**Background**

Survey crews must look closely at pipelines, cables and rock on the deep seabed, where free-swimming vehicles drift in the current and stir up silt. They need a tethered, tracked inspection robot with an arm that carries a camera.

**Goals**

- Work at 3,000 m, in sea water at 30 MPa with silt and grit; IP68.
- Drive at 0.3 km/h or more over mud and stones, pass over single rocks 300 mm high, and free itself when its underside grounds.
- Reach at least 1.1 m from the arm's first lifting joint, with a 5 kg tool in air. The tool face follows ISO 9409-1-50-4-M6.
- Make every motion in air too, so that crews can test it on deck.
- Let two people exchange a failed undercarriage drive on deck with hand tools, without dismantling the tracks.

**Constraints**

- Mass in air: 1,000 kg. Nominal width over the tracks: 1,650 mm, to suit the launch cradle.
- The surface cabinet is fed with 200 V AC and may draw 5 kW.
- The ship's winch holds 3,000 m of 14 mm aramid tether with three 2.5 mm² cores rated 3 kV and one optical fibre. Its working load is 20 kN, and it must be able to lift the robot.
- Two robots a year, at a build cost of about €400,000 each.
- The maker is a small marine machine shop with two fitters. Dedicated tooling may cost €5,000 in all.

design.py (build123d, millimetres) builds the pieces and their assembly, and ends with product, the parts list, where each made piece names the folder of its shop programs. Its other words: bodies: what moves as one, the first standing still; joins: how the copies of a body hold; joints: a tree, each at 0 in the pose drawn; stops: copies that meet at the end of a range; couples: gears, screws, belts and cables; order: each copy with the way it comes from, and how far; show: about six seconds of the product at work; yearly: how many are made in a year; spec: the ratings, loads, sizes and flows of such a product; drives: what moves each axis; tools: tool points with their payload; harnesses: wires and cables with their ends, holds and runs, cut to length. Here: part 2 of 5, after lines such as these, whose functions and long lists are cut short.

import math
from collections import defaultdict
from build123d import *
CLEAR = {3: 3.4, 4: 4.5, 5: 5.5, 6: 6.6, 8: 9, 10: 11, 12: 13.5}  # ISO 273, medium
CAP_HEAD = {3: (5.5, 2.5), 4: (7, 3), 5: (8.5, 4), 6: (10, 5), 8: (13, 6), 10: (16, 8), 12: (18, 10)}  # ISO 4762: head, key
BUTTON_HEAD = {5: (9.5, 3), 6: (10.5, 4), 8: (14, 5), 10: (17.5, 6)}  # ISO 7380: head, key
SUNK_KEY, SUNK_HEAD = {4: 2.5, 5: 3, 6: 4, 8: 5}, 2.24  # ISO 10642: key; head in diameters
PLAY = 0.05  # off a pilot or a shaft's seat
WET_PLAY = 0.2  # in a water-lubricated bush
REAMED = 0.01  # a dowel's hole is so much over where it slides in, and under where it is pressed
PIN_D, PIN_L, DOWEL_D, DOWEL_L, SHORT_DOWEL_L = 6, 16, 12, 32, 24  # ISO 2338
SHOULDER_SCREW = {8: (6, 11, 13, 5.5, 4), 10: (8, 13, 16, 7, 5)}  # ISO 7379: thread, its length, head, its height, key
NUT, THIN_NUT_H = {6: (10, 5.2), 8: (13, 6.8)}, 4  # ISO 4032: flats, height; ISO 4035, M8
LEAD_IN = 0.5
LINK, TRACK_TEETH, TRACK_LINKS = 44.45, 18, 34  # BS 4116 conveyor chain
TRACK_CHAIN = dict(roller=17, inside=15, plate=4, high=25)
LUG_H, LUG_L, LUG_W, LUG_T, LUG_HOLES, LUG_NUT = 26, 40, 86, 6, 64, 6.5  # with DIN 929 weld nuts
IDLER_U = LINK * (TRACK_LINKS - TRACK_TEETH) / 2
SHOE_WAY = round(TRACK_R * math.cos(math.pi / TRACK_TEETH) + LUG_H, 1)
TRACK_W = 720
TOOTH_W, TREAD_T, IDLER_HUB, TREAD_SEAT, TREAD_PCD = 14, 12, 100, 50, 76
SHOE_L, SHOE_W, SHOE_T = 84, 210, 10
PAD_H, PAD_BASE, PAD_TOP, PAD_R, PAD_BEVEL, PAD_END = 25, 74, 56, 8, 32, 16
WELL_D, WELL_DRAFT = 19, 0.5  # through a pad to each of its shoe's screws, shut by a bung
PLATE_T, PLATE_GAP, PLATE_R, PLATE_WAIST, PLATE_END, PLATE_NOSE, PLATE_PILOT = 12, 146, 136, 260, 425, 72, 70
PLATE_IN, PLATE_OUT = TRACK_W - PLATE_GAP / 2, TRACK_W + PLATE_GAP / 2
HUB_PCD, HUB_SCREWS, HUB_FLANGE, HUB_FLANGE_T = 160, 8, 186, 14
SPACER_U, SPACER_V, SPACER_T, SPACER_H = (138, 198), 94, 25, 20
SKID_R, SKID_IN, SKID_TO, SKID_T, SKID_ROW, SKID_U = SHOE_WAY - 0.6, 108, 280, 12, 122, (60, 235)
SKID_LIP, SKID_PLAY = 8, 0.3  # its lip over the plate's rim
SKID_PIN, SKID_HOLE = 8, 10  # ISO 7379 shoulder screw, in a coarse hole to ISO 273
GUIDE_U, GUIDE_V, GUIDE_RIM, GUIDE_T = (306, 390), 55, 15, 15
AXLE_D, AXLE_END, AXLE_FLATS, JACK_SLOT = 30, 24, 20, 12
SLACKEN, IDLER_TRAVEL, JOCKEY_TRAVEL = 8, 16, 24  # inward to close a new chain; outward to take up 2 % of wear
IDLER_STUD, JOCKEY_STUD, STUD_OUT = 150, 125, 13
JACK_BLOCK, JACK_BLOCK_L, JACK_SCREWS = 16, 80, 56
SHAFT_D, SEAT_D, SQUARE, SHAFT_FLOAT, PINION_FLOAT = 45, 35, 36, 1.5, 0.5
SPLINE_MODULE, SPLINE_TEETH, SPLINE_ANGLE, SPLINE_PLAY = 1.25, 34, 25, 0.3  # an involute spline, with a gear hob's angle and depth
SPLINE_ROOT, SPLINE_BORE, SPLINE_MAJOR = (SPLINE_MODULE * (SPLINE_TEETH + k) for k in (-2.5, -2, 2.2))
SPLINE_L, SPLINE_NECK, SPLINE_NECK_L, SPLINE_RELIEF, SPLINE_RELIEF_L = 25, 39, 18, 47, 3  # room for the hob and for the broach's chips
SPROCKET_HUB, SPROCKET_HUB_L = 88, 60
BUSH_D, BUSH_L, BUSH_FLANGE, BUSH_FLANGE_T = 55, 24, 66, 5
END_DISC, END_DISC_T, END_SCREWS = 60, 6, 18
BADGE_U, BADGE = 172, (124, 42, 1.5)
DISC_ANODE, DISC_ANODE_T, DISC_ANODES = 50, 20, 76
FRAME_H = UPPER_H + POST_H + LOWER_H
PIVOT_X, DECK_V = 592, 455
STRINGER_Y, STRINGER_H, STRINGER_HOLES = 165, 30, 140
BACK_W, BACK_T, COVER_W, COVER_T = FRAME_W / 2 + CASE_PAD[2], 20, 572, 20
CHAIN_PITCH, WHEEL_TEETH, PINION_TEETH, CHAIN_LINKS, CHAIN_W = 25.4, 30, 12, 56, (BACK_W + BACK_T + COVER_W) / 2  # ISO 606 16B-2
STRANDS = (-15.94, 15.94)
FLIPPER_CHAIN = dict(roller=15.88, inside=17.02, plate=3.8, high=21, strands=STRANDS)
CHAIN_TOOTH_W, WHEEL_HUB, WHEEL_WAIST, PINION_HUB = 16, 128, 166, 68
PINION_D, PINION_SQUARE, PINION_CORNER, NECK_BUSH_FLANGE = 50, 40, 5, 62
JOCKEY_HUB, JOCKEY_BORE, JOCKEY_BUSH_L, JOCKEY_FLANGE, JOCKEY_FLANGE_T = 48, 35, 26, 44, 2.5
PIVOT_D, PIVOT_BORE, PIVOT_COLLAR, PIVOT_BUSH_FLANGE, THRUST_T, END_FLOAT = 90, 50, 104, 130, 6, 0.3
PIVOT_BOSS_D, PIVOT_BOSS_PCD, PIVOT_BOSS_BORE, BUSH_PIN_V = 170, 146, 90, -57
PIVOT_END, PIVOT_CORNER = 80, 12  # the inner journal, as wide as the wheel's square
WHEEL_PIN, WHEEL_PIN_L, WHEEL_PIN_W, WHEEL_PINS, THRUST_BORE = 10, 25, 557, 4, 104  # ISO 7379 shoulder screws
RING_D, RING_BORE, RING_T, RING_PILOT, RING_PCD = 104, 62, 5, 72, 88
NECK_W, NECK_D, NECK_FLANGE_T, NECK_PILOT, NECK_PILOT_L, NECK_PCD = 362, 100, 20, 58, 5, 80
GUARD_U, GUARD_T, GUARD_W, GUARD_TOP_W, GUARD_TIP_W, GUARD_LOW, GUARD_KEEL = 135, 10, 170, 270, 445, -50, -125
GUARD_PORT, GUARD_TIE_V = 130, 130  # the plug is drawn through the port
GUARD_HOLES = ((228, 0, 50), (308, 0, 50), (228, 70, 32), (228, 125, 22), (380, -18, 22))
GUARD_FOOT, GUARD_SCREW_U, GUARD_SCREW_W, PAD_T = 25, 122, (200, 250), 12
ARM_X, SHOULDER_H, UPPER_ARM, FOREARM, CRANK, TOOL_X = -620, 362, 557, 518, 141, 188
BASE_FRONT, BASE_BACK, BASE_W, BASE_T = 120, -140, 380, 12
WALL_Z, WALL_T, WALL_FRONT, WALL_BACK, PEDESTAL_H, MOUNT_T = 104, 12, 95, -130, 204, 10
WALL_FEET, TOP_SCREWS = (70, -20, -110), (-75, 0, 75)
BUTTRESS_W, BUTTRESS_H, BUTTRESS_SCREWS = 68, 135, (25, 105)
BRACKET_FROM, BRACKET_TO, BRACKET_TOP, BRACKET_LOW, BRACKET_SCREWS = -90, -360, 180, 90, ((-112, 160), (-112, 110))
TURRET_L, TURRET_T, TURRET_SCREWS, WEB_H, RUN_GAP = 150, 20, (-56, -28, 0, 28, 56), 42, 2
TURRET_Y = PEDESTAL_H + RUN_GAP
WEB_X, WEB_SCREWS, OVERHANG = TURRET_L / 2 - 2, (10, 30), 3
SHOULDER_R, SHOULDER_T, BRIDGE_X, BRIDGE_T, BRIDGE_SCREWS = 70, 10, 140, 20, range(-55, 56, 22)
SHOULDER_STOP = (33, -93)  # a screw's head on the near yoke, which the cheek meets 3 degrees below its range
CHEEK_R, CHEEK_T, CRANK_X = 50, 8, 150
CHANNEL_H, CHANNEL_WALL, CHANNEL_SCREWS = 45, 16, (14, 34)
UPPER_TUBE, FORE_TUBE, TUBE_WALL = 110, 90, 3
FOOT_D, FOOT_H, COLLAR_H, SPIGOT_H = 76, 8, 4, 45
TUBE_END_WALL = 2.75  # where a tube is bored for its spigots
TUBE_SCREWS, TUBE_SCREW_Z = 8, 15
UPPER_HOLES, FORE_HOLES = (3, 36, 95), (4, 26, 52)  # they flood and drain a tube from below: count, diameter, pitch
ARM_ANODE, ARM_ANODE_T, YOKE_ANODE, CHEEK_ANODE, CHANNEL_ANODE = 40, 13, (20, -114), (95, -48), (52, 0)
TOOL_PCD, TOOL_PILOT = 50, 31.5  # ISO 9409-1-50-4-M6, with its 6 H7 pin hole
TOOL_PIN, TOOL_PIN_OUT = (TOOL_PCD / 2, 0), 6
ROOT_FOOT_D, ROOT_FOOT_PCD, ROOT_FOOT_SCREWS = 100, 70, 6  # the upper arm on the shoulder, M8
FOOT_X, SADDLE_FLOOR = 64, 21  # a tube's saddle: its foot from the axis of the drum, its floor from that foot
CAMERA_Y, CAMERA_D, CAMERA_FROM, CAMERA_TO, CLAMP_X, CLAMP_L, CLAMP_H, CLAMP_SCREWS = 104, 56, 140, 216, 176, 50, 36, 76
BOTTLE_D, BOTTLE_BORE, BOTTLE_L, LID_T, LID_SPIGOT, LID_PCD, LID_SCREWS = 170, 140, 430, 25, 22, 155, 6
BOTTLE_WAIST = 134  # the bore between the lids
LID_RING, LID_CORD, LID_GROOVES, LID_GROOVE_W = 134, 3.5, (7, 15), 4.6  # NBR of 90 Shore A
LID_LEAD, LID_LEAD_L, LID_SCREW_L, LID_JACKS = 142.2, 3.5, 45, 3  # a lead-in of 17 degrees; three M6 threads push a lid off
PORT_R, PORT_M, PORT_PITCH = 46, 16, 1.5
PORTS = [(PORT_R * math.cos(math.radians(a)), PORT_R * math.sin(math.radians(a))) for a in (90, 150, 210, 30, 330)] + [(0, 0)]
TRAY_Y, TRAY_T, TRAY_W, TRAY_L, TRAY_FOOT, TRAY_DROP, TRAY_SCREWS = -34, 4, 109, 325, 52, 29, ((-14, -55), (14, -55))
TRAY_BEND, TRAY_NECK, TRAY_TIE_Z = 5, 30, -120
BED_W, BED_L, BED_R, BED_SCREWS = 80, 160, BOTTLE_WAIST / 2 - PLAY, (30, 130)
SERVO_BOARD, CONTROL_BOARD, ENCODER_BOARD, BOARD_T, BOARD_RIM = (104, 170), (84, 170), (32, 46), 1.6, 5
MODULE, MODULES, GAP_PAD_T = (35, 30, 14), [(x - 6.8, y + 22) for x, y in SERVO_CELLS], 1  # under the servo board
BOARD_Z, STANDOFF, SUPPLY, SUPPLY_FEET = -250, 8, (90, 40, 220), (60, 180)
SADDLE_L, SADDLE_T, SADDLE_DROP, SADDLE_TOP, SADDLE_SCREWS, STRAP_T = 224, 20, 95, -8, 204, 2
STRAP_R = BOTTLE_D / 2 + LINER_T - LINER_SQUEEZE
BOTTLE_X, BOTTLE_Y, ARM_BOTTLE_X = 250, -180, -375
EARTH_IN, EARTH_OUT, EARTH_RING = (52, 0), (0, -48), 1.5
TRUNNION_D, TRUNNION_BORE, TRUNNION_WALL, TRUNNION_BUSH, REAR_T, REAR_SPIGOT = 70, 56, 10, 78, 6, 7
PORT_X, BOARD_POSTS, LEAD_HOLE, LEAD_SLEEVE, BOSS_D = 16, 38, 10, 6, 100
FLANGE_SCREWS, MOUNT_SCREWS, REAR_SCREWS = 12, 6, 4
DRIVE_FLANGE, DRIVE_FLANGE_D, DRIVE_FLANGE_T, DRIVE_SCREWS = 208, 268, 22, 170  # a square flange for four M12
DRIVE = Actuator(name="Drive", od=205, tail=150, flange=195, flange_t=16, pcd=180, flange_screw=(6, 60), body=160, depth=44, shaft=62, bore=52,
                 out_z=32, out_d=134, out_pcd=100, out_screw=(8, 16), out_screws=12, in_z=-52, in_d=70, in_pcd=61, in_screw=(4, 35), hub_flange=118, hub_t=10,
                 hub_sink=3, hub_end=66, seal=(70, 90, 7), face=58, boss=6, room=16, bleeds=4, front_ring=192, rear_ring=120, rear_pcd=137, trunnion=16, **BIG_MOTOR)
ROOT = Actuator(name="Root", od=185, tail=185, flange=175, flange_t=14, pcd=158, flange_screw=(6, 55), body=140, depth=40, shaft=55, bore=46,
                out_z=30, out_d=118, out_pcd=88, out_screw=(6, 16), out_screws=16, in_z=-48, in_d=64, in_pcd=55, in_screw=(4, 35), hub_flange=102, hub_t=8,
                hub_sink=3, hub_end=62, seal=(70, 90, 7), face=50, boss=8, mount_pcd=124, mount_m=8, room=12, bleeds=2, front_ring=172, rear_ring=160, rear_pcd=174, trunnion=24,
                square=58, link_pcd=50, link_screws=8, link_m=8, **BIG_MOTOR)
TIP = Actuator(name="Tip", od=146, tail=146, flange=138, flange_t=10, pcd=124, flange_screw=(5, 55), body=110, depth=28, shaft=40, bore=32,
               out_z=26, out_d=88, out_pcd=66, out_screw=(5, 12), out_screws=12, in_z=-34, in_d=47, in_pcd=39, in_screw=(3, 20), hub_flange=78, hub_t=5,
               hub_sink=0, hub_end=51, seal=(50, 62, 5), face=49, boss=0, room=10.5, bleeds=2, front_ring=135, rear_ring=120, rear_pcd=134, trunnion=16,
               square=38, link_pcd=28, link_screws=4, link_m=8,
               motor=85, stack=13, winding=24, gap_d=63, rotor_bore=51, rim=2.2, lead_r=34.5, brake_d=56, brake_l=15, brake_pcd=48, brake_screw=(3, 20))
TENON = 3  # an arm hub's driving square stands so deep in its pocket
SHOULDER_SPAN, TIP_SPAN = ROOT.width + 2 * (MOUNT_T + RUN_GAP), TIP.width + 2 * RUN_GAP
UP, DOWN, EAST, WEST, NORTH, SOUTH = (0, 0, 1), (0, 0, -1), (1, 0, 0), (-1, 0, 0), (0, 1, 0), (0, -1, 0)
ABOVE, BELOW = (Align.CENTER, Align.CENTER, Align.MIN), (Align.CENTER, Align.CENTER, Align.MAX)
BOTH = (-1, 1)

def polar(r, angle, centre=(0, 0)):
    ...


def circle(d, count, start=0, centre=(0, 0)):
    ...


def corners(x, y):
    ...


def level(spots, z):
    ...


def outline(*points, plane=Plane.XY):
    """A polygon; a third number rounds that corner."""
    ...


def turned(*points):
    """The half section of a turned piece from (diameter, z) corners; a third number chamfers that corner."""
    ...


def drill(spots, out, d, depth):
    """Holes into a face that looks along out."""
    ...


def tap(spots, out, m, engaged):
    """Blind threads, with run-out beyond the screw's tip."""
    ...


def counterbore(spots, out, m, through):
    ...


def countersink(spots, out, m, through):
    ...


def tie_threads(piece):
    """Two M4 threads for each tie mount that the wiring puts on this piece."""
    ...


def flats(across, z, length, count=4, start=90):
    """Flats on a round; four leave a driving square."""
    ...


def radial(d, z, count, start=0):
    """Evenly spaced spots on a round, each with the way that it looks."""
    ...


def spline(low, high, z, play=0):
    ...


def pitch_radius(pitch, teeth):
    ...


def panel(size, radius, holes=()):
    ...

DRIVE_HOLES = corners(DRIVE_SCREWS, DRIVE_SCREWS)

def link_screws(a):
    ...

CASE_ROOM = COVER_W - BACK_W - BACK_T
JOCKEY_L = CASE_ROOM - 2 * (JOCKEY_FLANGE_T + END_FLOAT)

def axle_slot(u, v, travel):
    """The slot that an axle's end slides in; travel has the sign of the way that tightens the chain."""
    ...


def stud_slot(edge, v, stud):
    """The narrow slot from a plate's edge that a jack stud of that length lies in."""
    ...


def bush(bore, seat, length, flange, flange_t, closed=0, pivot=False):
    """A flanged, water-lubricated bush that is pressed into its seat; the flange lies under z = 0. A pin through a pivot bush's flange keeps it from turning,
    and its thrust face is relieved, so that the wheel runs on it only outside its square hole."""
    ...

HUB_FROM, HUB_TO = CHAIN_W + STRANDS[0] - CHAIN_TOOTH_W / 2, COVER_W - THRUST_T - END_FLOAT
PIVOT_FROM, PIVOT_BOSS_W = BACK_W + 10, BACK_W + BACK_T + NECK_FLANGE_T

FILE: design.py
def make_pivot_boss():
    """Backs the inner bush over its whole length. It centres in the back plate, and has six screws of its own."""
    low, top = DRIVE.boss + 1 - BACK_T, NECK_FLANGE_T
    with BuildPart() as boss:
        revolve(turned((PIVOT_BOSS_BORE, low, LEAD_IN), (BOSS_D - PLAY, low, LEAD_IN), (BOSS_D - PLAY, 0), (PIVOT_BOSS_D, 0, 1), (PIVOT_BOSS_D, top, 1), (PIVOT_BOSS_BORE, top, LEAD_IN)), Axis.Z)
        counterbore(level(circle(PIVOT_BOSS_PCD, MOUNT_SCREWS), top), UP, 10, top)
        drill([(0, BUSH_PIN_V, top)], UP, PIN_D - REAMED, PIN_L - 2)
    return boss.part


def make_pinion_bush():
    return bush(SEAT_D, RING_BORE, COVER_T + RING_T - 1, RING_PILOT - 2, THRUST_T, closed=3.5)


def make_neck_bush():
    """The pinion shaft's inner bearing, in the back plate. Its long flange reaches the pinion, which keeps it in."""
    return bush(PINION_D, NECK_PILOT, BACK_T - NECK_PILOT_L - LEAD_IN, NECK_BUSH_FLANGE, HUB_FROM - END_FLOAT - BACK_W - BACK_T)


def make_bearing_ring():
    with BuildPart() as ring:
        revolve(turned((RING_BORE, -COVER_T, LEAD_IN), (RING_PILOT - PLAY, -COVER_T, LEAD_IN), (RING_PILOT - PLAY, 0), (RING_D, 0), (RING_D, RING_T, 1), (RING_BORE, RING_T, LEAD_IN)), Axis.Z)
        countersink(level(circle(RING_PCD, 4, 45), RING_T), UP, 6, RING_T)
    return ring.part


def turned_neck():
    length, bore = BACK_W - NECK_W, PINION_D + 2
    with BuildPart() as neck:
        revolve(turned((BOSS_D, 0, LEAD_IN), (DRIVE_FLANGE_D, 0, 1), (DRIVE_FLANGE_D, NECK_FLANGE_T, 1), (NECK_D, NECK_FLANGE_T), (NECK_D, length, 1), (NECK_PILOT - PLAY, length),
                       (NECK_PILOT - PLAY, length + NECK_PILOT_L, LEAD_IN), (bore, length + NECK_PILOT_L, LEAD_IN), (bore, DRIVE.boss + 3), (BOSS_D, DRIVE.boss + 3)), Axis.Z)
    return neck.part


def make_motor_neck():
    """Carries the flipper actuator inside the frame, through the gap between the rails. It stays on the case when the actuator comes off."""
    with BuildPart() as neck:
        add(turned_neck())
        flats(DRIVE_FLANGE, 0, NECK_FLANGE_T)
        drill(level(DRIVE_HOLES, NECK_FLANGE_T), UP, 12, NECK_FLANGE_T)
        tap(level(circle(NECK_PCD, MOUNT_SCREWS), BACK_W - NECK_W), UP, 10, 15)
    return neck.part


def spline_start(motor_w, play):
    return motor_w + DRIVE.hub_end - DRIVE.face - SPLINE_L + play


PINION_SHAFT = dict(start=spline_start(NECK_W, PINION_FLOAT), d=PINION_D, hub_to=HUB_TO, end=COVER_W + COVER_T)


def turned_shaft(start, d, hub_to, end):
    tips, neck, body = SHAFT_D - PLAY, start + SPLINE_L, start + SPLINE_L + SPLINE_NECK_L
    slope = (tips - SPLINE_NECK) / 2
    shoulder = [(tips, body + 2 * slope), (d, body + 2 * slope, 1)] if d > tips else []
    with BuildPart() as shaft:
        revolve(turned((0, start), (tips, start, 1), (tips, neck), (SPLINE_NECK, neck + slope), (SPLINE_NECK, body), (tips, body + slope), *shoulder,
                       (d, hub_to - 1, 1), (SEAT_D - PLAY, hub_to - 1), (SEAT_D - PLAY, end, 1), (0, end)), Axis.Z)
    return shaft.part


def drive_shaft(square, hub_from, start, d, hub_to, end):
    """A spline that floats in the actuator's hub and carries torque alone, and a square for the sprocket between two journals; z is w."""
    with BuildPart() as shaft:
        add(turned_shaft(start, d, hub_to, end))
        with BuildSketch(Plane.XY.offset(start)):
            Circle(d)
            add(spline(SPLINE_ROOT, SPLINE_MAJOR, 0, SPLINE_PLAY), mode=Mode.SUBTRACT)
        extrude(amount=SPLINE_L + SPLINE_NECK_L / 2, mode=Mode.SUBTRACT)
        flats(square - 2 * PLAY, hub_from, hub_to - hub_from)
    return shaft.part


def make_pinion_shaft():
    return drive_shaft(PINION_SQUARE, HUB_FROM, **PINION_SHAFT)


def make_flipper_shaft():
    """Four shoulder screws stand on its flats and reach through the wheel's hub; the wheel lies between the two bushes, and so keeps the flipper on."""
    start, collar, face, d, journal = PIVOT_FROM, COVER_W + COVER_T + 2, PLATE_IN - PLATE_T, PIVOT_D - 2 * PLAY, PIVOT_END - 3 * PLAY
    end = PLATE_IN - 2
    with BuildPart() as shaft:
        revolve(turned((PIVOT_BORE, start, LEAD_IN), (journal, start, 1), (journal, HUB_FROM + 1), (d, HUB_FROM + 1, 1), (d, collar),
                       (PIVOT_COLLAR, collar), (PIVOT_COLLAR, face - HUB_FLANGE_T, 4), (HUB_FLANGE, face - HUB_FLANGE_T, 1), (HUB_FLANGE, face, 1), (PLATE_PILOT - PLAY, face),
                       (PLATE_PILOT - PLAY, end, LEAD_IN), (BUSH_D, end, LEAD_IN), (BUSH_D, end - BUSH_L - 1), (PIVOT_BORE, end - BUSH_L - 1)), Axis.Z)
        drill(level(circle(HUB_PCD, HUB_SCREWS), face), UP, 10, HUB_FLANGE_T)
        flats(PIVOT_END - 2 * PLAY, HUB_FROM, HUB_TO - HUB_FROM + 2 * PLAY)
        for spot, out in radial(PIVOT_END, WHEEL_PIN_W, WHEEL_PINS):
            drill([spot], out, SHOULDER_SCREW[WHEEL_PIN][0], PIVOT_END / 4)
    return shaft.part


def tip_radius(pitch, teeth):
    return round(pitch_radius(pitch, teeth) + 0.22 * pitch)


def tooth_gap(pitch, roller, teeth):
    """The ISO 606 gap on the x axis, from the seat's floor outward: floor, end of the seat, a point on the flank, its end beyond the tips."""
    seat, flank, r = 0.505 * roller + 0.1, 0.12 * roller * (teeth + 2), pitch_radius(pitch, teeth)
    angle = 110 + 45 / teeth
    centre, sweep = polar(seat + flank, angle, (r, 0)), math.degrees(0.45 * pitch / flank)
    return (r - seat, 0), polar(seat, angle, (r, 0)), polar(flank, angle - 180 + sweep / 2, centre), polar(flank, angle - 180 + sweep, centre)


def sprocket(pitch, roller, teeth, width, bore, hub, low, high, waist=0):
    """With a waist it has a row of teeth for each strand of the flipper chain, and that diameter between them."""
    tips, side, rows = 2 * tip_radius(pitch, teeth), round(0.1 * pitch), STRANDS if waist else (0,)
    floor, seat, flank, tip = tooth_gap(pitch, roller, teeth)
    seat_, flank_, tip_ = [(x, -y) for x, y in (seat, flank, tip)]
    half = rows[-1] + width / 2
    rim = [(d, z + dz) for z in rows for d, dz in ((tips - 8 * side, -width / 2), (tips, side - width / 2), (tips, width / 2 - side), (tips - 8 * side, width / 2))]
    if waist:
        rim[4:4] = (waist, width - half), (waist, half - width)
    under = [(hub, low, 1), (hub, -half)] if low < -half - 1 else []
    with BuildPart() as wheel:
        revolve(turned((bore, low, LEAD_IN), *under, *rim, (hub, half), (hub, high, 1), (bore, high, LEAD_IN)), Axis.Z)
        with BuildSketch(mode=Mode.PRIVATE) as gap:
            with BuildLine():
                ThreePointArc(tip, flank, seat)
                ThreePointArc(seat, floor, seat_)
                ThreePointArc(seat_, flank_, tip_)
                Polyline(tip_, (tips, tip_[1]), (tips, tip[1]), tip)
            make_face()
        with BuildSketch():
            with PolarLocations(0, teeth):
                add(gap.sketch)
        extrude(amount=half + 1, both=True, mode=Mode.SUBTRACT)
    return wheel.part


def driven_sprocket(pitch, roller, teeth, width, across, hub, low, high, waist=0, corner=()):
    """Its square hole is broached, or milled with a corner radius, from a bore just over the flats."""
    with BuildPart() as wheel:
        add(sprocket(pitch, roller, teeth, width, across + 1, hub, low, high, waist))
        extrude(outline(*[(*spot, *corner) for spot in circle(across * math.sqrt(2), 4, 45)]), high - low, both=True, mode=Mode.SUBTRACT)
    return wheel.part


def make_flipper_wheel():
    with BuildPart() as wheel:
        add(driven_sprocket(CHAIN_PITCH, FLIPPER_CHAIN["roller"], WHEEL_TEETH, CHAIN_TOOTH_W, PIVOT_END, WHEEL_HUB, HUB_FROM - CHAIN_W, HUB_TO - CHAIN_W, WHEEL_WAIST, [PIVOT_CORNER]))
        for spot, out in radial(WHEEL_HUB, WHEEL_PIN_W - CHAIN_W, WHEEL_PINS):
            drill([spot], out, WHEEL_PIN + 0.5, WHEEL_PIN_L)
    return wheel.part


def make_flipper_pinion():
    return driven_sprocket(CHAIN_PITCH, FLIPPER_CHAIN["roller"], PINION_TEETH, CHAIN_TOOTH_W, PINION_SQUARE, PINION_HUB, HUB_FROM - CHAIN_W, HUB_TO - CHAIN_W, PINION_HUB, [PINION_CORNER])


def make_jockey_sprocket():
    """One tensions the chain, and one is the snub. They ride opposite strands, so only one is loaded at a time."""
    return sprocket(CHAIN_PITCH, FLIPPER_CHAIN["roller"], PINION_TEETH, CHAIN_TOOTH_W, JOCKEY_BORE, JOCKEY_HUB, -JOCKEY_L / 2, JOCKEY_L / 2, PINION_HUB)


def make_snub_axle():
    """Pressed into the back plate, at z = 0; the cover slides onto its other end."""
    tight, free, top, end = AXLE_END + 4 * REAMED, AXLE_END - PLAY, CASE_ROOM - END_FLOAT, CASE_ROOM + COVER_T - 1
    with BuildPart() as pin:
        revolve(turned((0, 1 - BACK_T), (tight, 1 - BACK_T, 1), (tight, 0), (AXLE_D - PLAY, 0, LEAD_IN), (AXLE_D - PLAY, top, LEAD_IN), (free, top), (free, end, 1), (0, end)), Axis.Z)
    return pin.part


def axle(gap, low, high):
    """Its flatted ends slide in the plates. Jack studs pull on them, locked in threads that lie low and high beyond the plates' inner faces."""
    a, b, tip = END_FLOAT - gap / 2, gap / 2 - END_FLOAT, 7 + END_FLOAT
    with BuildPart() as pin:
        revolve(turned((0, a - low - tip), (AXLE_END, a - low - tip, LEAD_IN), (AXLE_END, a), (AXLE_D - PLAY, a, LEAD_IN), (AXLE_D - PLAY, b, LEAD_IN), (AXLE_END, b),
                       (AXLE_END, b + high + tip, LEAD_IN), (0, b + high + tip)), Axis.Z)
        flats(AXLE_FLATS, a - low - tip, low + tip, 2)
        flats(AXLE_FLATS, b, high + tip, 2)
        drill([(AXLE_END / 2, 0, z) for z in (-gap / 2 - low, gap / 2 + high)], EAST, 8, AXLE_END)
    return pin.part


def make_jockey_axle():
    return axle(COVER_W - BACK_W - BACK_T, BACK_T / 2, COVER_T / 2)


def make_jack_block():
    with BuildPart() as block:
        Box(JACK_BLOCK, JACK_BLOCK_L, JACK_BLOCK)
        drill([(JACK_BLOCK / 2, 0, 0)], EAST, CLEAR[8], JACK_BLOCK)
        drill([(JACK_BLOCK / 2, j * JACK_SCREWS / 2, 0) for j in BOTH], EAST, CLEAR[6], JACK_BLOCK)
    return block.part


GUARD_TOP = DECK_V - FRAME_H - PAD_T


def make_guard_cheek():
    with BuildPart() as cheek:
        extrude(outline((GUARD_W, GUARD_LOW), (GUARD_TIP_W, GUARD_LOW, 6), (GUARD_TIP_W, GUARD_LOW + 20, 6), (GUARD_TOP_W, GUARD_TOP - 20), (GUARD_TOP_W, GUARD_TOP),
                        (GUARD_W, GUARD_TOP)), GUARD_T, UP)
        for w, v, d in GUARD_HOLES:
            drill([(w, v, GUARD_T)], UP, d, GUARD_T)
    return cheek.part


def make_guard_end():
    keel = GUARD_U - (GUARD_LOW - GUARD_KEEL)
    with BuildPart() as plate:
        extrude(outline((-GUARD_U, GUARD_TOP), (-GUARD_U, GUARD_LOW), (-keel, GUARD_KEEL, 20), (keel, GUARD_KEEL, 20), (GUARD_U, GUARD_LOW), (GUARD_U, GUARD_TOP)), GUARD_T, UP)
        drill([(0, 0, GUARD_T)], UP, GUARD_PORT, GUARD_T)
        tie_threads("Guard end")
    return plate.part


def make_guard_foot():
    with BuildPart() as foot:
        Box(GUARD_FOOT, GUARD_T, GUARD_TOP_W - GUARD_W - GUARD_T)
        drill([(GUARD_SCREW_U - GUARD_U + GUARD_FOOT / 2, GUARD_T / 2, w - sum(GUARD_SCREW_W) / 2) for w in GUARD_SCREW_W], NORTH, CLEAR[8], GUARD_T)
    return foot.part


# ================================================================ track
SPACER_SCREWS = [(u, j * SPACER_V) for u in SPACER_U for j in BOTH]
GUIDE_SCREWS = [(u, j * GUIDE_V) for u in GUIDE_U for j in BOTH]
SKID_SCREWS = [(-SKID_ROW, 0)] + [(u, j * SKID_ROW) for u in SKID_U for j in BOTH]
IDLER_L = PLATE_GAP - 2 * (GUIDE_T + END_FLOAT)
IDLER_HUB_L = IDLER_L - 2 * (TREAD_T + LEAD_IN)
SHAFT_END = PLATE_OUT + PLATE_T - END_DISC_T
TRACK_SHAFT = dict(start=spline_start(BACK_W, SHAFT_FLOAT), d=SHAFT_D - PLAY, hub_to=TRACK_W + SPROCKET_HUB_L / 2, end=SHAFT_END)
CARRIER_W = TRACK_W + SPROCKET_HUB_L / 2 + END_FLOAT + BUSH_FLANGE_T


def plate_outline(play=0):
    """A track plate from the pivot to its nose."""
    r, nose = PLATE_R + play, PLATE_NOSE + play
    return outline((0, -r), (PLATE_WAIST, -r, 100), (PLATE_END, -nose, 25), (PLATE_END, nose, 25), (PLATE_WAIST, r, 100), (0, r))


def make_track_plate():
    with BuildPart() as plate:
        extrude(plate_outline(), PLATE_T, UP)
        Cylinder(PLATE_R, PLATE_T, align=ABOVE)
        extrude(axle_slot(IDLER_U, 0, IDLER_TRAVEL), PLATE_T, mode=Mode.SUBTRACT)
        extrude(stud_slot(PLATE_END, 0, IDLER_STUD), PLATE_T, mode=Mode.SUBTRACT)
        drill([(0, 0, PLATE_T)], UP, PLATE_PILOT, PLATE_T)
        drill(level(circle(HUB_PCD, HUB_SCREWS) + SPACER_SCREWS + GUIDE_SCREWS, PLATE_T), UP, CLEAR[10], PLATE_T)
        drill(level(SKID_SCREWS, PLATE_T), UP, 6, PLATE_T)
        tap([(PLATE_END, j * JACK_SCREWS / 2, PLATE_T / 2) for j in BOTH], EAST, 6, 14)
    return plate.part


def make_idler_guide():
    with BuildPart() as guide:
        with BuildSketch():
            with Locations((sum(GUIDE_U) / 2, 0)):
                RectangleRounded(GUIDE_U[1] - GUIDE_U[0] + 2 * GUIDE_RIM, 2 * (GUIDE_V + GUIDE_RIM), GUIDE_RIM)
        extrude(amount=GUIDE_T)
        extrude(axle_slot(IDLER_U, 0, IDLER_TRAVEL), GUIDE_T, mode=Mode.SUBTRACT)
        drill(level(GUIDE_SCREWS, GUIDE_T), UP, 10, GUIDE_T)
    return guide.part


def make_track_spacer():
    with BuildPart() as bar:
        Box(PLATE_GAP, SPACER_H, SPACER_T)
        for i in BOTH:
            tap([(i * PLATE_GAP / 2, 0, 0)], (i, 0, 0), 10, 18)
        drill([(i * DISC_ANODES / 2, SPACER_H / 2, 0) for i in BOTH], NORTH, 6, SPACER_H)
    return bar.part


def skid_rebate():
    with BuildSketch() as rebate:
        add(plate_outline(SKID_PLAY))
        Circle(PLATE_R + SKID_PLAY)
    return rebate.sketch


def make_track_skid():
    """Backs the ends of the shoes along both runs and round the sprocket, so that a stone under one edge can't twist the chain.
    Its lip, under z = 0, passes the weight to the plate's rim. The screws only keep it on, and leave it room to shrink in the deep."""
    with BuildPart() as skid:
        with BuildSketch(Plane.XY.offset(-SKID_LIP)):
            add(outline((0, -SKID_R), (SKID_TO, -SKID_R, 25), (SKID_TO, SKID_R, 25), (0, SKID_R)))
            Circle(SKID_R)
            Circle(SKID_IN, mode=Mode.SUBTRACT)
            Rectangle(SKID_TO, 2 * SKID_IN, align=(Align.MIN, Align.CENTER), mode=Mode.SUBTRACT)
        extrude(amount=SKID_LIP + SKID_T, dir=UP)
        extrude(skid_rebate(), SKID_LIP, DOWN, mode=Mode.SUBTRACT)
        drill(level(SKID_SCREWS, SKID_T), UP, SKID_HOLE, SKID_T)
    return skid.part


def make_track_shaft():
    with BuildPart() as shaft:
        add(drive_shaft(SQUARE, TRACK_W - SPROCKET_HUB_L / 2, **TRACK_SHAFT))
        tap([(0, j * END_SCREWS / 2, SHAFT_END) for j in BOTH], UP, 6, 10)
    return shaft.part


def make_track_sprocket():
    return driven_sprocket(LINK, TRACK_CHAIN["roller"], TRACK_TEETH, TOOTH_W, SQUARE, SPROCKET_HUB, -SPROCKET_HUB_L / 2, SPROCKET_HUB_L / 2)


def make_idler():
    """Its teeth reach through the chain and hold it sideways; the tread wheels on its hub carry the weight."""
    shoulder, bore = IDLER_HUB_L / 2, AXLE_D + WET_PLAY
    with BuildPart() as wheel:
        add(sprocket(LINK, TRACK_CHAIN["roller"], TRACK_TEETH, TOOTH_W, bore, IDLER_HUB, -shoulder, shoulder))
        revolve(turned((bore, -IDLER_L / 2, LEAD_IN), (TREAD_SEAT - PLAY, -IDLER_L / 2, LEAD_IN), (TREAD_SEAT - PLAY, IDLER_L / 2, LEAD_IN), (bore, IDLER_L / 2, LEAD_IN)), Axis.Z)
        for k in BOTH:
            tap(level(circle(TREAD_PCD, 4, 45), k * shoulder), (0, 0, k), 6, 13)
    return wheel.part


def make_tread_wheel():
    """Rolls on the backs of the shoes."""
    with BuildPart() as wheel:
        add(make_ring(TREAD_SEAT, 2 * SHOE_WAY, TREAD_T))
        countersink(level(circle(TREAD_PCD, 4, 45), TREAD_T), UP, 6, TREAD_T)
    return wheel.part


def make_idler_axle():
    return axle(PLATE_GAP - 2 * GUIDE_T, GUIDE_T + PLATE_T / 2, GUIDE_T + PLATE_T / 2)


def make_inner_shaft_bush():
    """Its long flange reaches the sprocket, which keeps it in."""
    return bush(SHAFT_D, BUSH_D, BUSH_L, BUSH_FLANGE, (PLATE_GAP - SPROCKET_HUB_L) / 2 + 1)


def make_outer_shaft_bush():
    return bush(SEAT_D, BUSH_D, SHAFT_END - END_FLOAT - CARRIER_W, BUSH_FLANGE, BUSH_FLANGE_T)


def make_bush_carrier():
    back, pilot = PLATE_OUT - HUB_FLANGE_T, PLATE_OUT + 4
    with BuildPart() as carrier:
        revolve(turned((BUSH_D, CARRIER_W, LEAD_IN), (SPROCKET_HUB, CARRIER_W, 1), (SPROCKET_HUB, back, 4), (HUB_FLANGE, back, 1), (HUB_FLANGE, PLATE_OUT, 1),
                       (PLATE_PILOT - PLAY, PLATE_OUT), (PLATE_PILOT - PLAY, pilot, LEAD_IN), (BUSH_D, pilot)), Axis.Z)
        drill(level(circle(HUB_PCD, HUB_SCREWS), PLATE_OUT), UP, 10, HUB_FLANGE_T)
    return carrier.part


def make_shaft_end_disc():
    with BuildPart() as disc:
        Cylinder(END_DISC / 2, END_DISC_T, align=ABOVE)
        drill([(0, j * END_SCREWS / 2, END_DISC_T) for j in BOTH], UP, CLEAR[6], END_DISC_T)
    return disc.part


def make_track_badge():
    return panel(BADGE, 2)


def make_track_shoe():
    with BuildPart() as shoe:
        Box(SHOE_L, SHOE_W, SHOE_T, align=ABOVE)
        countersink([(0, j * LUG_HOLES / 2, SHOE_T) for j in BOTH], UP, 8, SHOE_T)
    return shoe.part


def make_track_pad():
    """Vulcanised onto its shoe."""
    end = SHOE_W / 2
    with BuildPart() as pad:
        extrude(outline((-PAD_BASE / 2, 0), (PAD_BASE / 2, 0), (PAD_TOP / 2, PAD_H, PAD_R), (-PAD_TOP / 2, PAD_H, PAD_R), plane=Plane.XZ), end, both=True)
        for j in BOTH:
            extrude(outline((j * end, 0), (j * (end - 1), PAD_END), (j * (end - PAD_BEVEL), PAD_H + 1), (j * (end + 1), PAD_H + 1), plane=Plane.YZ), SHOE_L, both=True, mode=Mode.SUBTRACT)
        with Locations(*circle(LUG_HOLES, 2, 90)):
            Cone(WELL_D / 2, WELL_D / 2 + WELL_DRAFT, PAD_H, align=ABOVE, mode=Mode.SUBTRACT)
    return pad.part


# ================================================================ arm
WALL_MID = WALL_Z + WALL_T / 2
BASE_SCREWS = [(ARM_X + PIVOT_X + i * STRINGER_HOLES / 2, j * STRINGER_Y) for i in BOTH for j in BOTH]
BUTTRESS_FOOT = BUTTRESS_W - 14
BASE_FEET = [(x, j * WALL_MID) for x in WALL_FEET for j in BOTH] + [(WALL_FRONT + WALL_T / 2, j * (WALL_Z + BUTTRESS_FOOT)) for j in BOTH]
YOKE_SCREWS = [(x, TURRET_Y + TURRET_T / 2) for x in TURRET_SCREWS] + [(i * (WEB_X - WALL_T / 2), TURRET_Y + TURRET_T + y) for i in BOTH for y in WEB_SCREWS]


def make_arm_base():
    with BuildPart() as base:
        extrude(outline((BASE_BACK, -BASE_W / 2, 8), (BASE_FRONT, -BASE_W / 2, 8), (BASE_FRONT, BASE_W / 2, 8), (BASE_BACK, BASE_W / 2, 8)), BASE_T, UP)
        drill([(0, 0, BASE_T)], UP, ROOT.od + 3, BASE_T)
        drill(level(BASE_SCREWS, BASE_T), UP, CLEAR[10], BASE_T)
        countersink(level(BASE_FEET, 0), DOWN, 6, BASE_T)
    return base.part


def make_pedestal_wall():
    top = PEDESTAL_H - MOUNT_T
    with BuildPart() as wall:
        extrude(outline((WALL_BACK, BASE_T), (WALL_FRONT, BASE_T), (WALL_FRONT, top), (WALL_BACK, top, 12)), WALL_T, UP)
        tap([(x, top, WALL_T / 2) for x in TOP_SCREWS], NORTH, 6, 15)
        drill(level(BRACKET_SCREWS, WALL_T), UP, 10, WALL_T)
        tap([(x, BASE_T, WALL_T / 2) for x in WALL_FEET], SOUTH, 6, 13)
        tap([(WALL_FRONT, BASE_T + y, WALL_T / 2) for y in BUTTRESS_SCREWS], EAST, 6, 13)
    return wall.part

def make_buttress():
    with BuildPart() as rib:
        extrude(outline((-OVERHANG, 0), (BUTTRESS_W, 0), (BUTTRESS_W, BUTTRESS_H - 30, 15), (BUTTRESS_W - 30, BUTTRESS_H, 15), (-OVERHANG, BUTTRESS_H)), WALL_T, UP)
        drill([(WALL_T / 2, y, WALL_T) for y in BUTTRESS_SCREWS], UP, CLEAR[6], WALL_T)
        tap([(BUTTRESS_FOOT, 0, WALL_T / 2)], SOUTH, 6, 13)
    return rib.part


def root_mount():
    """The seat and screws of a root actuator's front cap."""
    drill([(0, 0, MOUNT_T)], UP, BOSS_D, MOUNT_T)
    countersink(level(circle(ROOT.mount_pcd, MOUNT_SCREWS, 30), MOUNT_T), UP, ROOT.mount_m, MOUNT_T)


def hub_seat(a, thick):
    """The square pocket and screw holes for an arm actuator's hub, in the face at z = thick."""
    extrude(outline(*[(*spot, 5.5) for spot in circle(a.square * math.sqrt(2), 4, 45)], plane=Plane.XY.offset(thick)), TENON, DOWN, mode=Mode.SUBTRACT)
    drill(level(link_screws(a), thick), UP, CLEAR[a.link_m], thick)


def make_pedestal_top():
    with BuildPart() as top:
        Box(2 * WALL_FRONT, 2 * (WALL_Z + WALL_T + OVERHANG), MOUNT_T, align=ABOVE)
        root_mount()
        countersink([(x, j * WALL_MID, MOUNT_T) for x in TOP_SCREWS for j in BOTH], UP, 6, MOUNT_T)
    return top.part


def make_bottle_bracket():
    with BuildPart() as arm:
        extrude(outline((BRACKET_FROM, BRACKET_LOW, 5), (BRACKET_FROM, BRACKET_TOP, 5), (BRACKET_TO, BRACKET_TOP), (BRACKET_TO, BRACKET_TOP - 25, 5), (WALL_BACK - 15, BRACKET_LOW, 20)), WALL_T, UP)
        drill(level(BRACKET_SCREWS, WALL_T), UP, CLEAR[10], WALL_T)
        drill([(WALL_BACK - 70, BRACKET_TOP - 35, WALL_T)], UP, 22, WALL_T)
        tap([(ARM_X - ARM_BOTTLE_X + i * SADDLE_SCREWS / 2, BRACKET_TOP, WALL_T / 2) for i in BOTH], NORTH, 6, 11)
    return arm.part


def make_turret_plate():
    """z points down, to the slew actuator."""
    with BuildPart() as plate:
        Box(TURRET_L, ROOT.width, TURRET_T, align=ABOVE)
        hub_seat(ROOT, TURRET_T)
        for j in BOTH:
            tap([(x, j * ROOT.width / 2, TURRET_T / 2) for x in TURRET_SCREWS], (0, j, 0), 6, 10)
    return plate.part


def make_turret_web():
    with BuildPart() as web:
        Box(ROOT.width, WEB_H, WALL_T, align=(Align.CENTER, Align.MIN, Align.MIN))
        for i in BOTH:
            tap([(i * ROOT.width / 2, y, WALL_T / 2) for y in WEB_SCREWS], (i, 0, 0), 6, 10)
        tie_threads("Turret web")
    return web.part


def yoke():
    with BuildPart() as plate:
        Box(TURRET_L, SHOULDER_H - TURRET_Y, MOUNT_T, align=(Align.CENTER, Align.MAX, Align.MIN))
        Cylinder(TURRET_L / 2, MOUNT_T, align=ABOVE)
        drill([(x, y - SHOULDER_H, MOUNT_T) for x, y in YOKE_SCREWS], UP, CLEAR[6], MOUNT_T)
    return plate.part


def make_near_yoke():
    with BuildPart() as plate:
        add(yoke())
        root_mount()
        drill([(-SHOULDER_STOP[0], SHOULDER_STOP[1], MOUNT_T)], UP, 10, MOUNT_T)
    return plate.part


def make_far_yoke():
    with BuildPart() as plate:
        add(yoke())
        drill([(0, 0, MOUNT_T)], UP, TRUNNION_D, MOUNT_T)
        drill([(*YOKE_ANODE, MOUNT_T)], UP, 6, MOUNT_T)
    return plate.part


def cheek(a, near, radius, thick, shape, windows, screws):
    """The near cheek of a joint is driven by the hub; the far one holds the bush on the trunnion."""
    with BuildPart() as plate:
        extrude(outline(*shape), thick, UP)
        Cylinder(radius, thick, align=ABOVE)
        for x, y, d in windows:
            drill([(x, y, thick)], UP, d, thick)
        drill(level(screws, thick), UP, CLEAR[8 if a is ROOT else 6], thick)
        if near:
            hub_seat(a, thick)
        else:
            drill([(0, 0, thick)], UP, TRUNNION_BUSH, thick)
    return plate.part


def channel_screws(x, y):
    return [(x - back, y + j * (CHEEK_R - CHANNEL_WALL / 2)) for j in BOTH for back in CHANNEL_SCREWS]


def shoulder_cheek(near):
    shape = (0, -SHOULDER_R), (BRIDGE_X, -SHOULDER_R), (BRIDGE_X, SHOULDER_R), (0, SHOULDER_R)
    return cheek(ROOT, near, SHOULDER_R, SHOULDER_T, shape, [(80, 0, 56)], [(BRIDGE_X - BRIDGE_T / 2, y) for y in BRIDGE_SCREWS])


def elbow_cheek(near):
    shape = polar(CHEEK_R, -42), (CRANK_X, CRANK - CHEEK_R - 2, 5), (CRANK_X, CRANK + CHEEK_R, 3), (CRANK_X - CHANNEL_H - 2, CRANK + CHEEK_R, 10), polar(CHEEK_R, 138)
    return cheek(TIP, near, CHEEK_R, CHEEK_T, shape, [(60, 62, 52), (98, 132, 34)], channel_screws(CRANK_X, CRANK))


def wrist_cheek(near):
    shape = (0, -CHEEK_R), (TOOL_X, -CHEEK_R, 4), (TOOL_X, CHEEK_R, 4), (0, CHEEK_R)
    return cheek(TIP, near, CHEEK_R, CHEEK_T, shape, [(98, 0, 50)], channel_screws(TOOL_X, 0))


def make_shoulder_near_cheek():
    return shoulder_cheek(near=True)


def make_shoulder_far_cheek():
    with BuildPart() as plate:
        add(shoulder_cheek(near=False))
        drill([(*CHEEK_ANODE, SHOULDER_T)], UP, 6, SHOULDER_T)
    return plate.part


def make_elbow_near_cheek():
    return elbow_cheek(near=True)


def make_elbow_far_cheek():
    return elbow_cheek(near=False)


def make_wrist_near_cheek():
    return wrist_cheek(near=True)


def make_wrist_far_cheek():
    return wrist_cheek(near=False)


def make_shoulder_bridge():
    with BuildPart() as plate:
        Box(SHOULDER_SPAN, 2 * SHOULDER_R, BRIDGE_T, align=ABOVE)
        drill([(0, 0, BRIDGE_T)], UP, TOOL_PILOT, BRIDGE_T)
        drill(level(circle(ROOT_FOOT_PCD, ROOT_FOOT_SCREWS, 30), 0), DOWN, 8, BRIDGE_T)
        drill([(*TOOL_PIN, 0)], DOWN, PIN_D + REAMED, TOOL_PIN_OUT + 2)
        for i in BOTH:
            tap([(i * SHOULDER_SPAN / 2, y, BRIDGE_T / 2) for y in BRIDGE_SCREWS], (i, 0, 0), 8, 15)
    return plate.part


def make_cheek_channel():
    """Joins two cheeks. Its back, at z = 0, carries the forearm's socket at the elbow and is the tool face at the wrist."""
    with BuildPart() as channel:
        Box(TIP_SPAN, 2 * CHEEK_R, CHANNEL_H, align=ABOVE)
        with Locations((0, 0, CHANNEL_WALL)):
            Box(TIP_SPAN, 2 * (CHEEK_R - CHANNEL_WALL), CHANNEL_H, align=ABOVE, mode=Mode.SUBTRACT)
        drill([(0, 0, 0)], DOWN, TOOL_PILOT, CHANNEL_WALL)
        drill(level(circle(TOOL_PCD, 4, 45), 0), DOWN, 6, CHANNEL_WALL)
        tap([(*CHANNEL_ANODE, CHANNEL_WALL)], UP, 6, 9.5)
        drill([(*TOOL_PIN, 0)], DOWN, PIN_D + REAMED, TOOL_PIN_OUT + 2)
        for i in BOTH:
            tap([(i * TIP_SPAN / 2, y, -x) for x, y in channel_screws(0, 0)], (i, 0, 0), 6, 13)
    return channel.part


SOCKET_SEAT = FOOT_H + COLLAR_H


def tube_screws(d, z):
    return radial(d, z, TUBE_SCREWS, 180 / TUBE_SCREWS)


def tube_socket(tube, on_drum=False, foot=FOOT_D, screws=circle(TOOL_PCD, 4, 45), m=6):
    """A tube's end, whose spigot is a close fit in it: with a pilot and a pin for a flat face, or hollowed as a saddle that is dowelled to the next joint's drum."""
    spigot, top, floor = tube - 2 * TUBE_END_WALL - PLAY, SOCKET_SEAT + SPIGOT_H, SADDLE_FLOOR if on_drum else SOCKET_SEAT
    middle = [(0, floor), (0, 0)] if on_drum else [(22, floor, LEAD_IN), (22, -3, LEAD_IN), (TOOL_PILOT - PLAY, -3, LEAD_IN), (TOOL_PILOT - PLAY, 0)]
    with BuildPart() as socket:
        revolve(turned(*middle, (foot, 0, LEAD_IN), (foot, FOOT_H), (tube, FOOT_H, LEAD_IN), (tube, SOCKET_SEAT),
                       (spigot, SOCKET_SEAT), (spigot, top, 1), (tube - 22, top, LEAD_IN), (tube - 22, floor)), Axis.Z)
        drill(level(screws, floor), UP, CLEAR[m], floor)
        if not on_drum:
            drill([(*TOOL_PIN, 0)], DOWN, PIN_D - REAMED, floor)
        for spot, out in tube_screws(tube, SOCKET_SEAT + TUBE_SCREW_Z):
            drill([spot], out, 6, 13)
    return socket.part


def tube_saddle(tube):
    with BuildPart() as saddle:
        add(tube_socket(tube, on_drum=True))
        drill([(tube, 0, -FOOT_X)], EAST, TIP.od, 2 * tube)
        drill([(0, 0, SADDLE_FLOOR)], UP, DOWEL_D + REAMED, SADDLE_FLOOR)
    return saddle.part


def make_upper_arm_saddle():
    return tube_saddle(UPPER_TUBE)


def make_forearm_saddle():
    return tube_saddle(FORE_TUBE)


def flood_holes(d, length, holes):
    count, _, pitch = holes
    return [(0, d / 2, length / 2 + (k - (count - 1) / 2) * pitch) for k in range(count)]


def arm_tube(name, d, length, holes):
    """y is its underside."""
    bore, seat = d - 2 * TUBE_WALL, d - 2 * TUBE_END_WALL
    with BuildPart() as tube:
        revolve(turned((seat, 0, LEAD_IN), (d, 0), (d, length), (seat, length, LEAD_IN), (seat, length - SPIGOT_H - 1), (bore, length - SPIGOT_H - 1),
                       (bore, SPIGOT_H + 1), (seat, SPIGOT_H + 1)), Axis.Z)
        for spot, out in tube_screws(d, TUBE_SCREW_Z) + tube_screws(d, length - TUBE_SCREW_Z):
            drill([spot], out, CLEAR[6], 2 * TUBE_WALL)
        drill(flood_holes(d, length, holes), NORTH, holes[1], d / 4)
        tie_threads(name)
    return tube.part


def make_upper_arm_socket():
    return tube_socket(UPPER_TUBE, foot=ROOT_FOOT_D, screws=circle(ROOT_FOOT_PCD, ROOT_FOOT_SCREWS, 30), m=8)


def make_forearm_socket():
    return tube_socket(FORE_TUBE)


def make_upper_arm_tube():
    return arm_tube("Upper arm tube", UPPER_TUBE, UPPER_ARM - FOOT_X - BRIDGE_X - 2 * SOCKET_SEAT, UPPER_HOLES)


def make_forearm_tube():
    return arm_tube("Forearm tube", FORE_TUBE, FOREARM - FOOT_X - CRANK_X - 2 * SOCKET_SEAT, FORE_HOLES)


def make_trunnion_bush():
    return bush(TRUNNION_D, TRUNNION_BUSH, CHEEK_T, TRUNNION_BUSH + 10, RUN_GAP - END_FLOAT)


CAMERA_PLATE_T = 4
CAMERA_SCREWS = [(CLAMP_X + i * 14, CAMERA_Y - CLAMP_H / 2) for i in BOTH]


def make_camera_plate():
    back, front, low = CLAMP_X - 30, CLAMP_X + 30, CAMERA_Y - CLAMP_H + 4
    with BuildPart() as plate:
        extrude(outline((back - 2, CHEEK_R - 15, 3), (TOOL_X - 5, CHEEK_R - 15, 3), (TOOL_X - 5, low, 6), (front, low, 3), (front, CAMERA_Y + CLAMP_H, 6),
                        (back - 2, CAMERA_Y + CLAMP_H, 6)), CAMERA_PLATE_T, UP)
        drill(level(channel_screws(TOOL_X, 0)[2:] + CAMERA_SCREWS, CAMERA_PLATE_T), UP, CLEAR[6], CAMERA_PLATE_T)
    return plate.part


def camera_clamp(width):
    """One half of the clamp; z is the camera's axis."""
    with BuildPart() as half:
        extrude(outline((-width / 2, 1), (width / 2, 1), (width / 2, CLAMP_H), (-width / 2, CLAMP_H)), CLAMP_L / 2, both=True)
        Cylinder(CAMERA_D / 2, CLAMP_L, mode=Mode.SUBTRACT)
    return half.part


def make_camera_saddle():
    width = TIP_SPAN + 2 * CHEEK_T
    with BuildPart() as saddle:
        add(camera_clamp(width))
        tap([(i * CLAMP_SCREWS / 2, 1, 0) for i in BOTH], SOUTH, 6, 15)
        for i in BOTH:
            tap([(i * width / 2, CAMERA_Y - y, x - CLAMP_X) for x, y in CAMERA_SCREWS], (i, 0, 0), 6, 16)
    return saddle.part


def make_camera_cap():
    with BuildPart() as cap:
        add(camera_clamp(CLAMP_SCREWS + 20))
        counterbore([(i * CLAMP_SCREWS / 2, CLAMP_H, 0) for i in BOTH], NORTH, 6, CLAMP_H)
    return cap.part


# ================================================================ pressure bottles
LID_INSIDE = -LID_T - LID_SPIGOT


def make_bottle_tube():
    """Rated for 30 MPa from outside, at under 0.6 of its yield strength."""
    a, b = -LID_T, LID_T - BOTTLE_L
    with BuildPart() as tube:
        revolve(turned((BOTTLE_BORE, a - LID_LEAD_L), (LID_LEAD, a), (BOTTLE_D, a, 1), (BOTTLE_D, b, 1), (LID_LEAD, b), (BOTTLE_BORE, b + LID_LEAD_L),
                       (BOTTLE_BORE, b + LID_SPIGOT + 5), (BOTTLE_WAIST, b + LID_SPIGOT + 11), (BOTTLE_WAIST, LID_INSIDE - 11), (BOTTLE_BORE, LID_INSIDE - 5)), Axis.Z)
        tap(level(circle(LID_PCD, LID_SCREWS), a), UP, 5, LID_SCREW_L - LID_T)
        tap(level(circle(LID_PCD, LID_SCREWS), b), DOWN, 5, LID_SCREW_L - LID_T)
    return tube.part


def make_blind_lid():
    """Its screws bite before the first ring meets the bore, and still hold when the last has left it. The middle port takes the relief valve."""
    spigot, root = BOTTLE_BORE - 2 * PLAY, BOTTLE_BORE - 1.6 * LID_CORD
    grooves = [(d, -LID_T - z + side * LID_GROOVE_W / 2) for z in LID_GROOVES for d, side in ((spigot, 1), (root, 1), (root, -1), (spigot, -1))]
    with BuildPart() as lid:
        revolve(turned((0, 0), (BOTTLE_D, 0, 1.5), (BOTTLE_D, -LID_T, 1), (spigot, -LID_T), *grooves, (spigot, LID_INSIDE, 1), (0, LID_INSIDE)), Axis.Z)
        drill(level(circle(LID_PCD, LID_SCREWS), 0), UP, CLEAR[5], LID_T)
        drill(level(circle(LID_PCD, LID_JACKS, 30), 0), UP, 6, LID_T)
        drill(level(PORTS[-1:], 0), UP, PORT_M, -LID_INSIDE)
    return lid.part


def make_socket_lid():
    with BuildPart() as lid:
        add(make_blind_lid())
        drill(level(PORTS[:-1], 0), UP, PORT_M, -LID_INSIDE)
        tap(level([*TRAY_SCREWS, EARTH_IN], LID_INSIDE), DOWN, 6, 12)
        tap([(*EARTH_OUT, 0)], UP, 6, 12)
    return lid.part


def board_posts(size):
    return [(i * (size[0] / 2 - BOARD_RIM), j * (size[1] / 2 - BOARD_RIM)) for i in BOTH for j in (-1, 0, 1)]


def make_bottle_tray():
    """Its foot is screwed to the socket lid, so that boards and wiring come out with the lid; it rests on the heat bed. y runs from the lid into the bottle."""
    t, middle = TRAY_T, LID_INSIDE - BOARD_Z
    with BuildPart() as tray:
        extrude(outline((0, -TRAY_DROP), (t, -TRAY_DROP), (t, -t, TRAY_BEND), (TRAY_L, -t), (TRAY_L, 0), (0, 0, TRAY_BEND + t), plane=Plane.YZ), TRAY_W / 2, both=True)
        for i in BOTH:
            extrude(outline((i * TRAY_FOOT / 2, 0), (i * TRAY_FOOT / 2, TRAY_NECK), (i * TRAY_W / 2, 2 * TRAY_NECK), (i * TRAY_W / 2, 0)), TRAY_DROP, DOWN, mode=Mode.SUBTRACT)
        drill([(x, middle + y, 0) for x, y in board_posts(SERVO_BOARD)], UP, 3, t)
        drill([(x, middle + y, 0) for x, y in corners(*SUPPLY_FEET)], UP, CLEAR[4], t)
        drill([(x, 0, y - TRAY_Y) for x, y in TRAY_SCREWS], SOUTH, CLEAR[6], t)
        countersink([(x, middle + y, 0) for x, y in corners(*BED_SCREWS)], UP, 4, t)
        tie_threads("Bottle tray")
    return tray.part


def make_heat_bed():
    """Leads the tray's heat into the sea-cooled wall, on which it lies in thermal grease: 0.03 K/W, or 0.17 if dry. z = 0 is the bottle's axis."""
    with BuildPart() as bed:
        with BuildSketch(Plane.YZ):
            Circle(BED_R)
            with Locations((0, TRAY_Y - TRAY_T)):
                Rectangle(BED_W, BED_R, align=(Align.CENTER, Align.MAX), mode=Mode.INTERSECT)
        extrude(amount=BED_L / 2, both=True)
        tap([(y, x, TRAY_Y - TRAY_T) for x, y in corners(*BED_SCREWS)], UP, 4, 12)
    return bed.part


def make_bottle_saddle():
    with BuildPart() as saddle:
        extrude(outline((-SADDLE_L / 2, -SADDLE_DROP), (SADDLE_L / 2, -SADDLE_DROP), (SADDLE_L / 2, SADDLE_TOP), (-SADDLE_L / 2, SADDLE_TOP)), SADDLE_T / 2, both=True)
        Cylinder(BOTTLE_D / 2, SADDLE_T, mode=Mode.SUBTRACT)
        drill([(i * SADDLE_SCREWS / 2, SADDLE_TOP, 0) for i in BOTH], NORTH, 9.5, SADDLE_DROP)
    return saddle.part


def make_bottle_strap():
    r, t, foot = STRAP_R, STRAP_T, SADDLE_TOP
    with BuildPart() as strap:
        with BuildSketch():
            Circle(r + t)
            Circle(r, mode=Mode.SUBTRACT)
            Rectangle(SADDLE_L, BOTTLE_D, align=(Align.CENTER, Align.MIN), mode=Mode.INTERSECT)
        extrude(amount=SADDLE_T / 2, both=True)
        for i in BOTH:
            extrude(outline((i * r, 0), (i * r, foot, 2 * t), (i * SADDLE_L / 2, foot), (i * SADDLE_L / 2, foot + t), (i * (r + t), foot + t, t), (i * (r + t), 0)), SADDLE_T / 2, both=True)
        drill([(i * SADDLE_SCREWS / 2, foot + t, 0) for i in BOTH], NORTH, CLEAR[6], t)
    return strap.part


def board(size, holes):
    with BuildPart() as card:
        Box(*size, BOARD_T, align=ABOVE)
        drill(level(holes, BOARD_T), UP, 3.2, BOARD_T)
    return card.part


def make_encoder_board():
    return board(ENCODER_BOARD, circle(BOARD_POSTS, 2, 90))


def make_servo_board():
    return board(SERVO_BOARD, board_posts(SERVO_BOARD))


def make_arm_servo_board():
    return make_servo_board()


def make_control_board():
    return board(CONTROL_BOARD, board_posts(CONTROL_BOARD))


# ================================================================ bought parts
def hexagon(across, z):
    return outline(*circle(across / math.cos(math.pi / 6), 6), plane=Plane.XY.offset(z))


def make_cap_screw(m, length):
    head, key = CAP_HEAD[m]
    with BuildPart() as screw:
        revolve(turned((0, -length), (m, -length), (m, 0), (head, 0), (head, m, m / 10), (0, m)), Axis.Z)
        extrude(hexagon(key, m), 0.55 * m, DOWN, mode=Mode.SUBTRACT)
    return screw.part


def make_button_screw(m, length):
    head, key = BUTTON_HEAD[m]
    with BuildPart() as screw:
        revolve(turned((0, -length), (m, -length), (m, 0), (head, 0), (head, 0.1 * m), (0.8 * head, 0.38 * m), (1.3 * key, 0.55 * m), (0, 0.55 * m)), Axis.Z)
        extrude(hexagon(key, 0.55 * m), 0.33 * m, DOWN, mode=Mode.SUBTRACT)
    return screw.part


def make_sunk_screw(m, length):
    with BuildPart() as screw:
        revolve(turned((0, -length), (m, -length), (m, (1 - SUNK_HEAD) * m / 2), (SUNK_HEAD * m, 0), (0, 0)), Axis.Z)
        extrude(hexagon(SUNK_KEY[m], 0), 0.44 * m, DOWN, mode=Mode.SUBTRACT)
    return screw.part


def make_shoulder_screw(d, length):
    """ISO 7379. It tightens on its shoulder, so the piece round it bears no preload."""
    m, thread, head, height, key = SHOULDER_SCREW[d]
    with BuildPart() as screw:
        revolve(turned((0, -length - thread), (m, -length - thread), (m, -length), (d, -length), (d, 0), (head, 0), (head, height, LEAD_IN), (0, height)), Axis.Z)
        extrude(hexagon(key, height), 0.6 * height, DOWN, mode=Mode.SUBTRACT)
    return screw.part


def make_nut(m, thin=False):
    across, height = NUT[m][0], THIN_NUT_H if thin else NUT[m][1]
    with BuildPart() as nut:
        extrude(hexagon(across, 0), height, UP)
        drill([(0, 0, height)], UP, m, height)
    return nut.part


def make_pin(d, low, high):
    """Dowels and threaded studs."""
    with BuildPart() as pin:
        revolve(turned((0, low), (d, low, d / 10), (d, high, d / 10), (0, high)), Axis.Z)
    return pin.part


def make_standoff(height):
    with BuildPart() as post:
        extrude(hexagon(5.5, 0), height, UP)
        Cylinder(1.5, 5, align=BELOW)
        drill([(0, 0, height)], UP, 3, 6)
    return post.part


def make_lined_bush(shaft, seat, flange, length):
    bore, top = shaft + 2 * PLAY, length - JOCKEY_FLANGE_T
    with BuildPart() as sleeve:
        revolve(turned((bore, -JOCKEY_FLANGE_T, LEAD_IN), (flange, -JOCKEY_FLANGE_T), (flange, 0), (seat + PLAY, 0), (seat + PLAY, top, LEAD_IN), (bore, top, LEAD_IN)), Axis.Z)
    return sleeve.part


def make_pad_bung():
    with BuildPart() as bung:
        Cone(WELL_D / 2, WELL_D / 2 + WELL_DRAFT, PAD_H, align=ABOVE)
    return bung.part


def make_gap_pad():
    with BuildPart() as pad:
        Box(*MODULE[:2], GAP_PAD_T, align=ABOVE)
    return pad.part


def make_ring(bore, d, width):
    """Bearing rings, magnets and motor rotors."""
    with BuildPart() as ring:
        revolve(turned((bore, 0), (d, 0), (d, width), (bore, width)), Axis.Z)
    return ring.part


def make_o_ring(bore, cord):
    with BuildPart() as ring:
        Torus((bore + cord) / 2, cord / 2)
    return ring.part


def make_shaft_seal(shaft, d, width):
    with BuildPart() as seal:
        revolve(turned((d, 0), (d, width), (shaft + 2, width), (shaft, 2), (shaft + 2, 1), (shaft + 4, 1), (shaft + 5, width - 2), (d - 4, width - 2), (d - 4, 0)), Axis.Z)
    return seal.part


def make_reducer_case(a):
    with BuildPart() as case:
        revolve(turned((a.shaft + 0.2, -a.depth), (a.body - PLAY, -a.depth, 0.8), (a.body - PLAY, 0), (a.flange, 0, LEAD_IN), (a.flange, a.flange_t), (a.body - PLAY, a.flange_t),
                       (a.body - PLAY, a.out_z - 1, 0.8), (a.out_d + 0.2, a.out_z - 1), (a.out_d + 0.2, 2), (a.shaft + 0.2, 2)), Axis.Z)
        drill(level(circle(a.pcd, FLANGE_SCREWS), a.flange_t), UP, CLEAR[a.flange_screw[0]], a.flange_t)
    return case.part


def make_reducer_output(a):
    with BuildPart() as disc:
        revolve(turned((a.shaft + 0.2, 2.2), (a.out_d, 2.2), (a.out_d, a.out_z, LEAD_IN), (a.pilot, a.out_z, LEAD_IN), (a.pilot, a.out_z - 3), (a.shaft + 0.2, a.out_z - 3)), Axis.Z)
        drill(level(circle(a.out_pcd, a.out_screws), a.out_z), UP, a.out_screw[0], 14)
    return disc.part


def make_reducer_input(a):
    with BuildPart() as shaft:
        revolve(turned((a.bore, a.in_z, LEAD_IN), (a.in_d, a.in_z), (a.in_d, -a.depth - 0.2), (a.shaft, -a.depth - 0.2), (a.shaft, a.out_z - 4), (a.bore, a.out_z - 4)), Axis.Z)
        drill(level(circle(a.in_pcd, 3), a.in_z), DOWN, a.in_screw[0], 10)
    return shaft.part
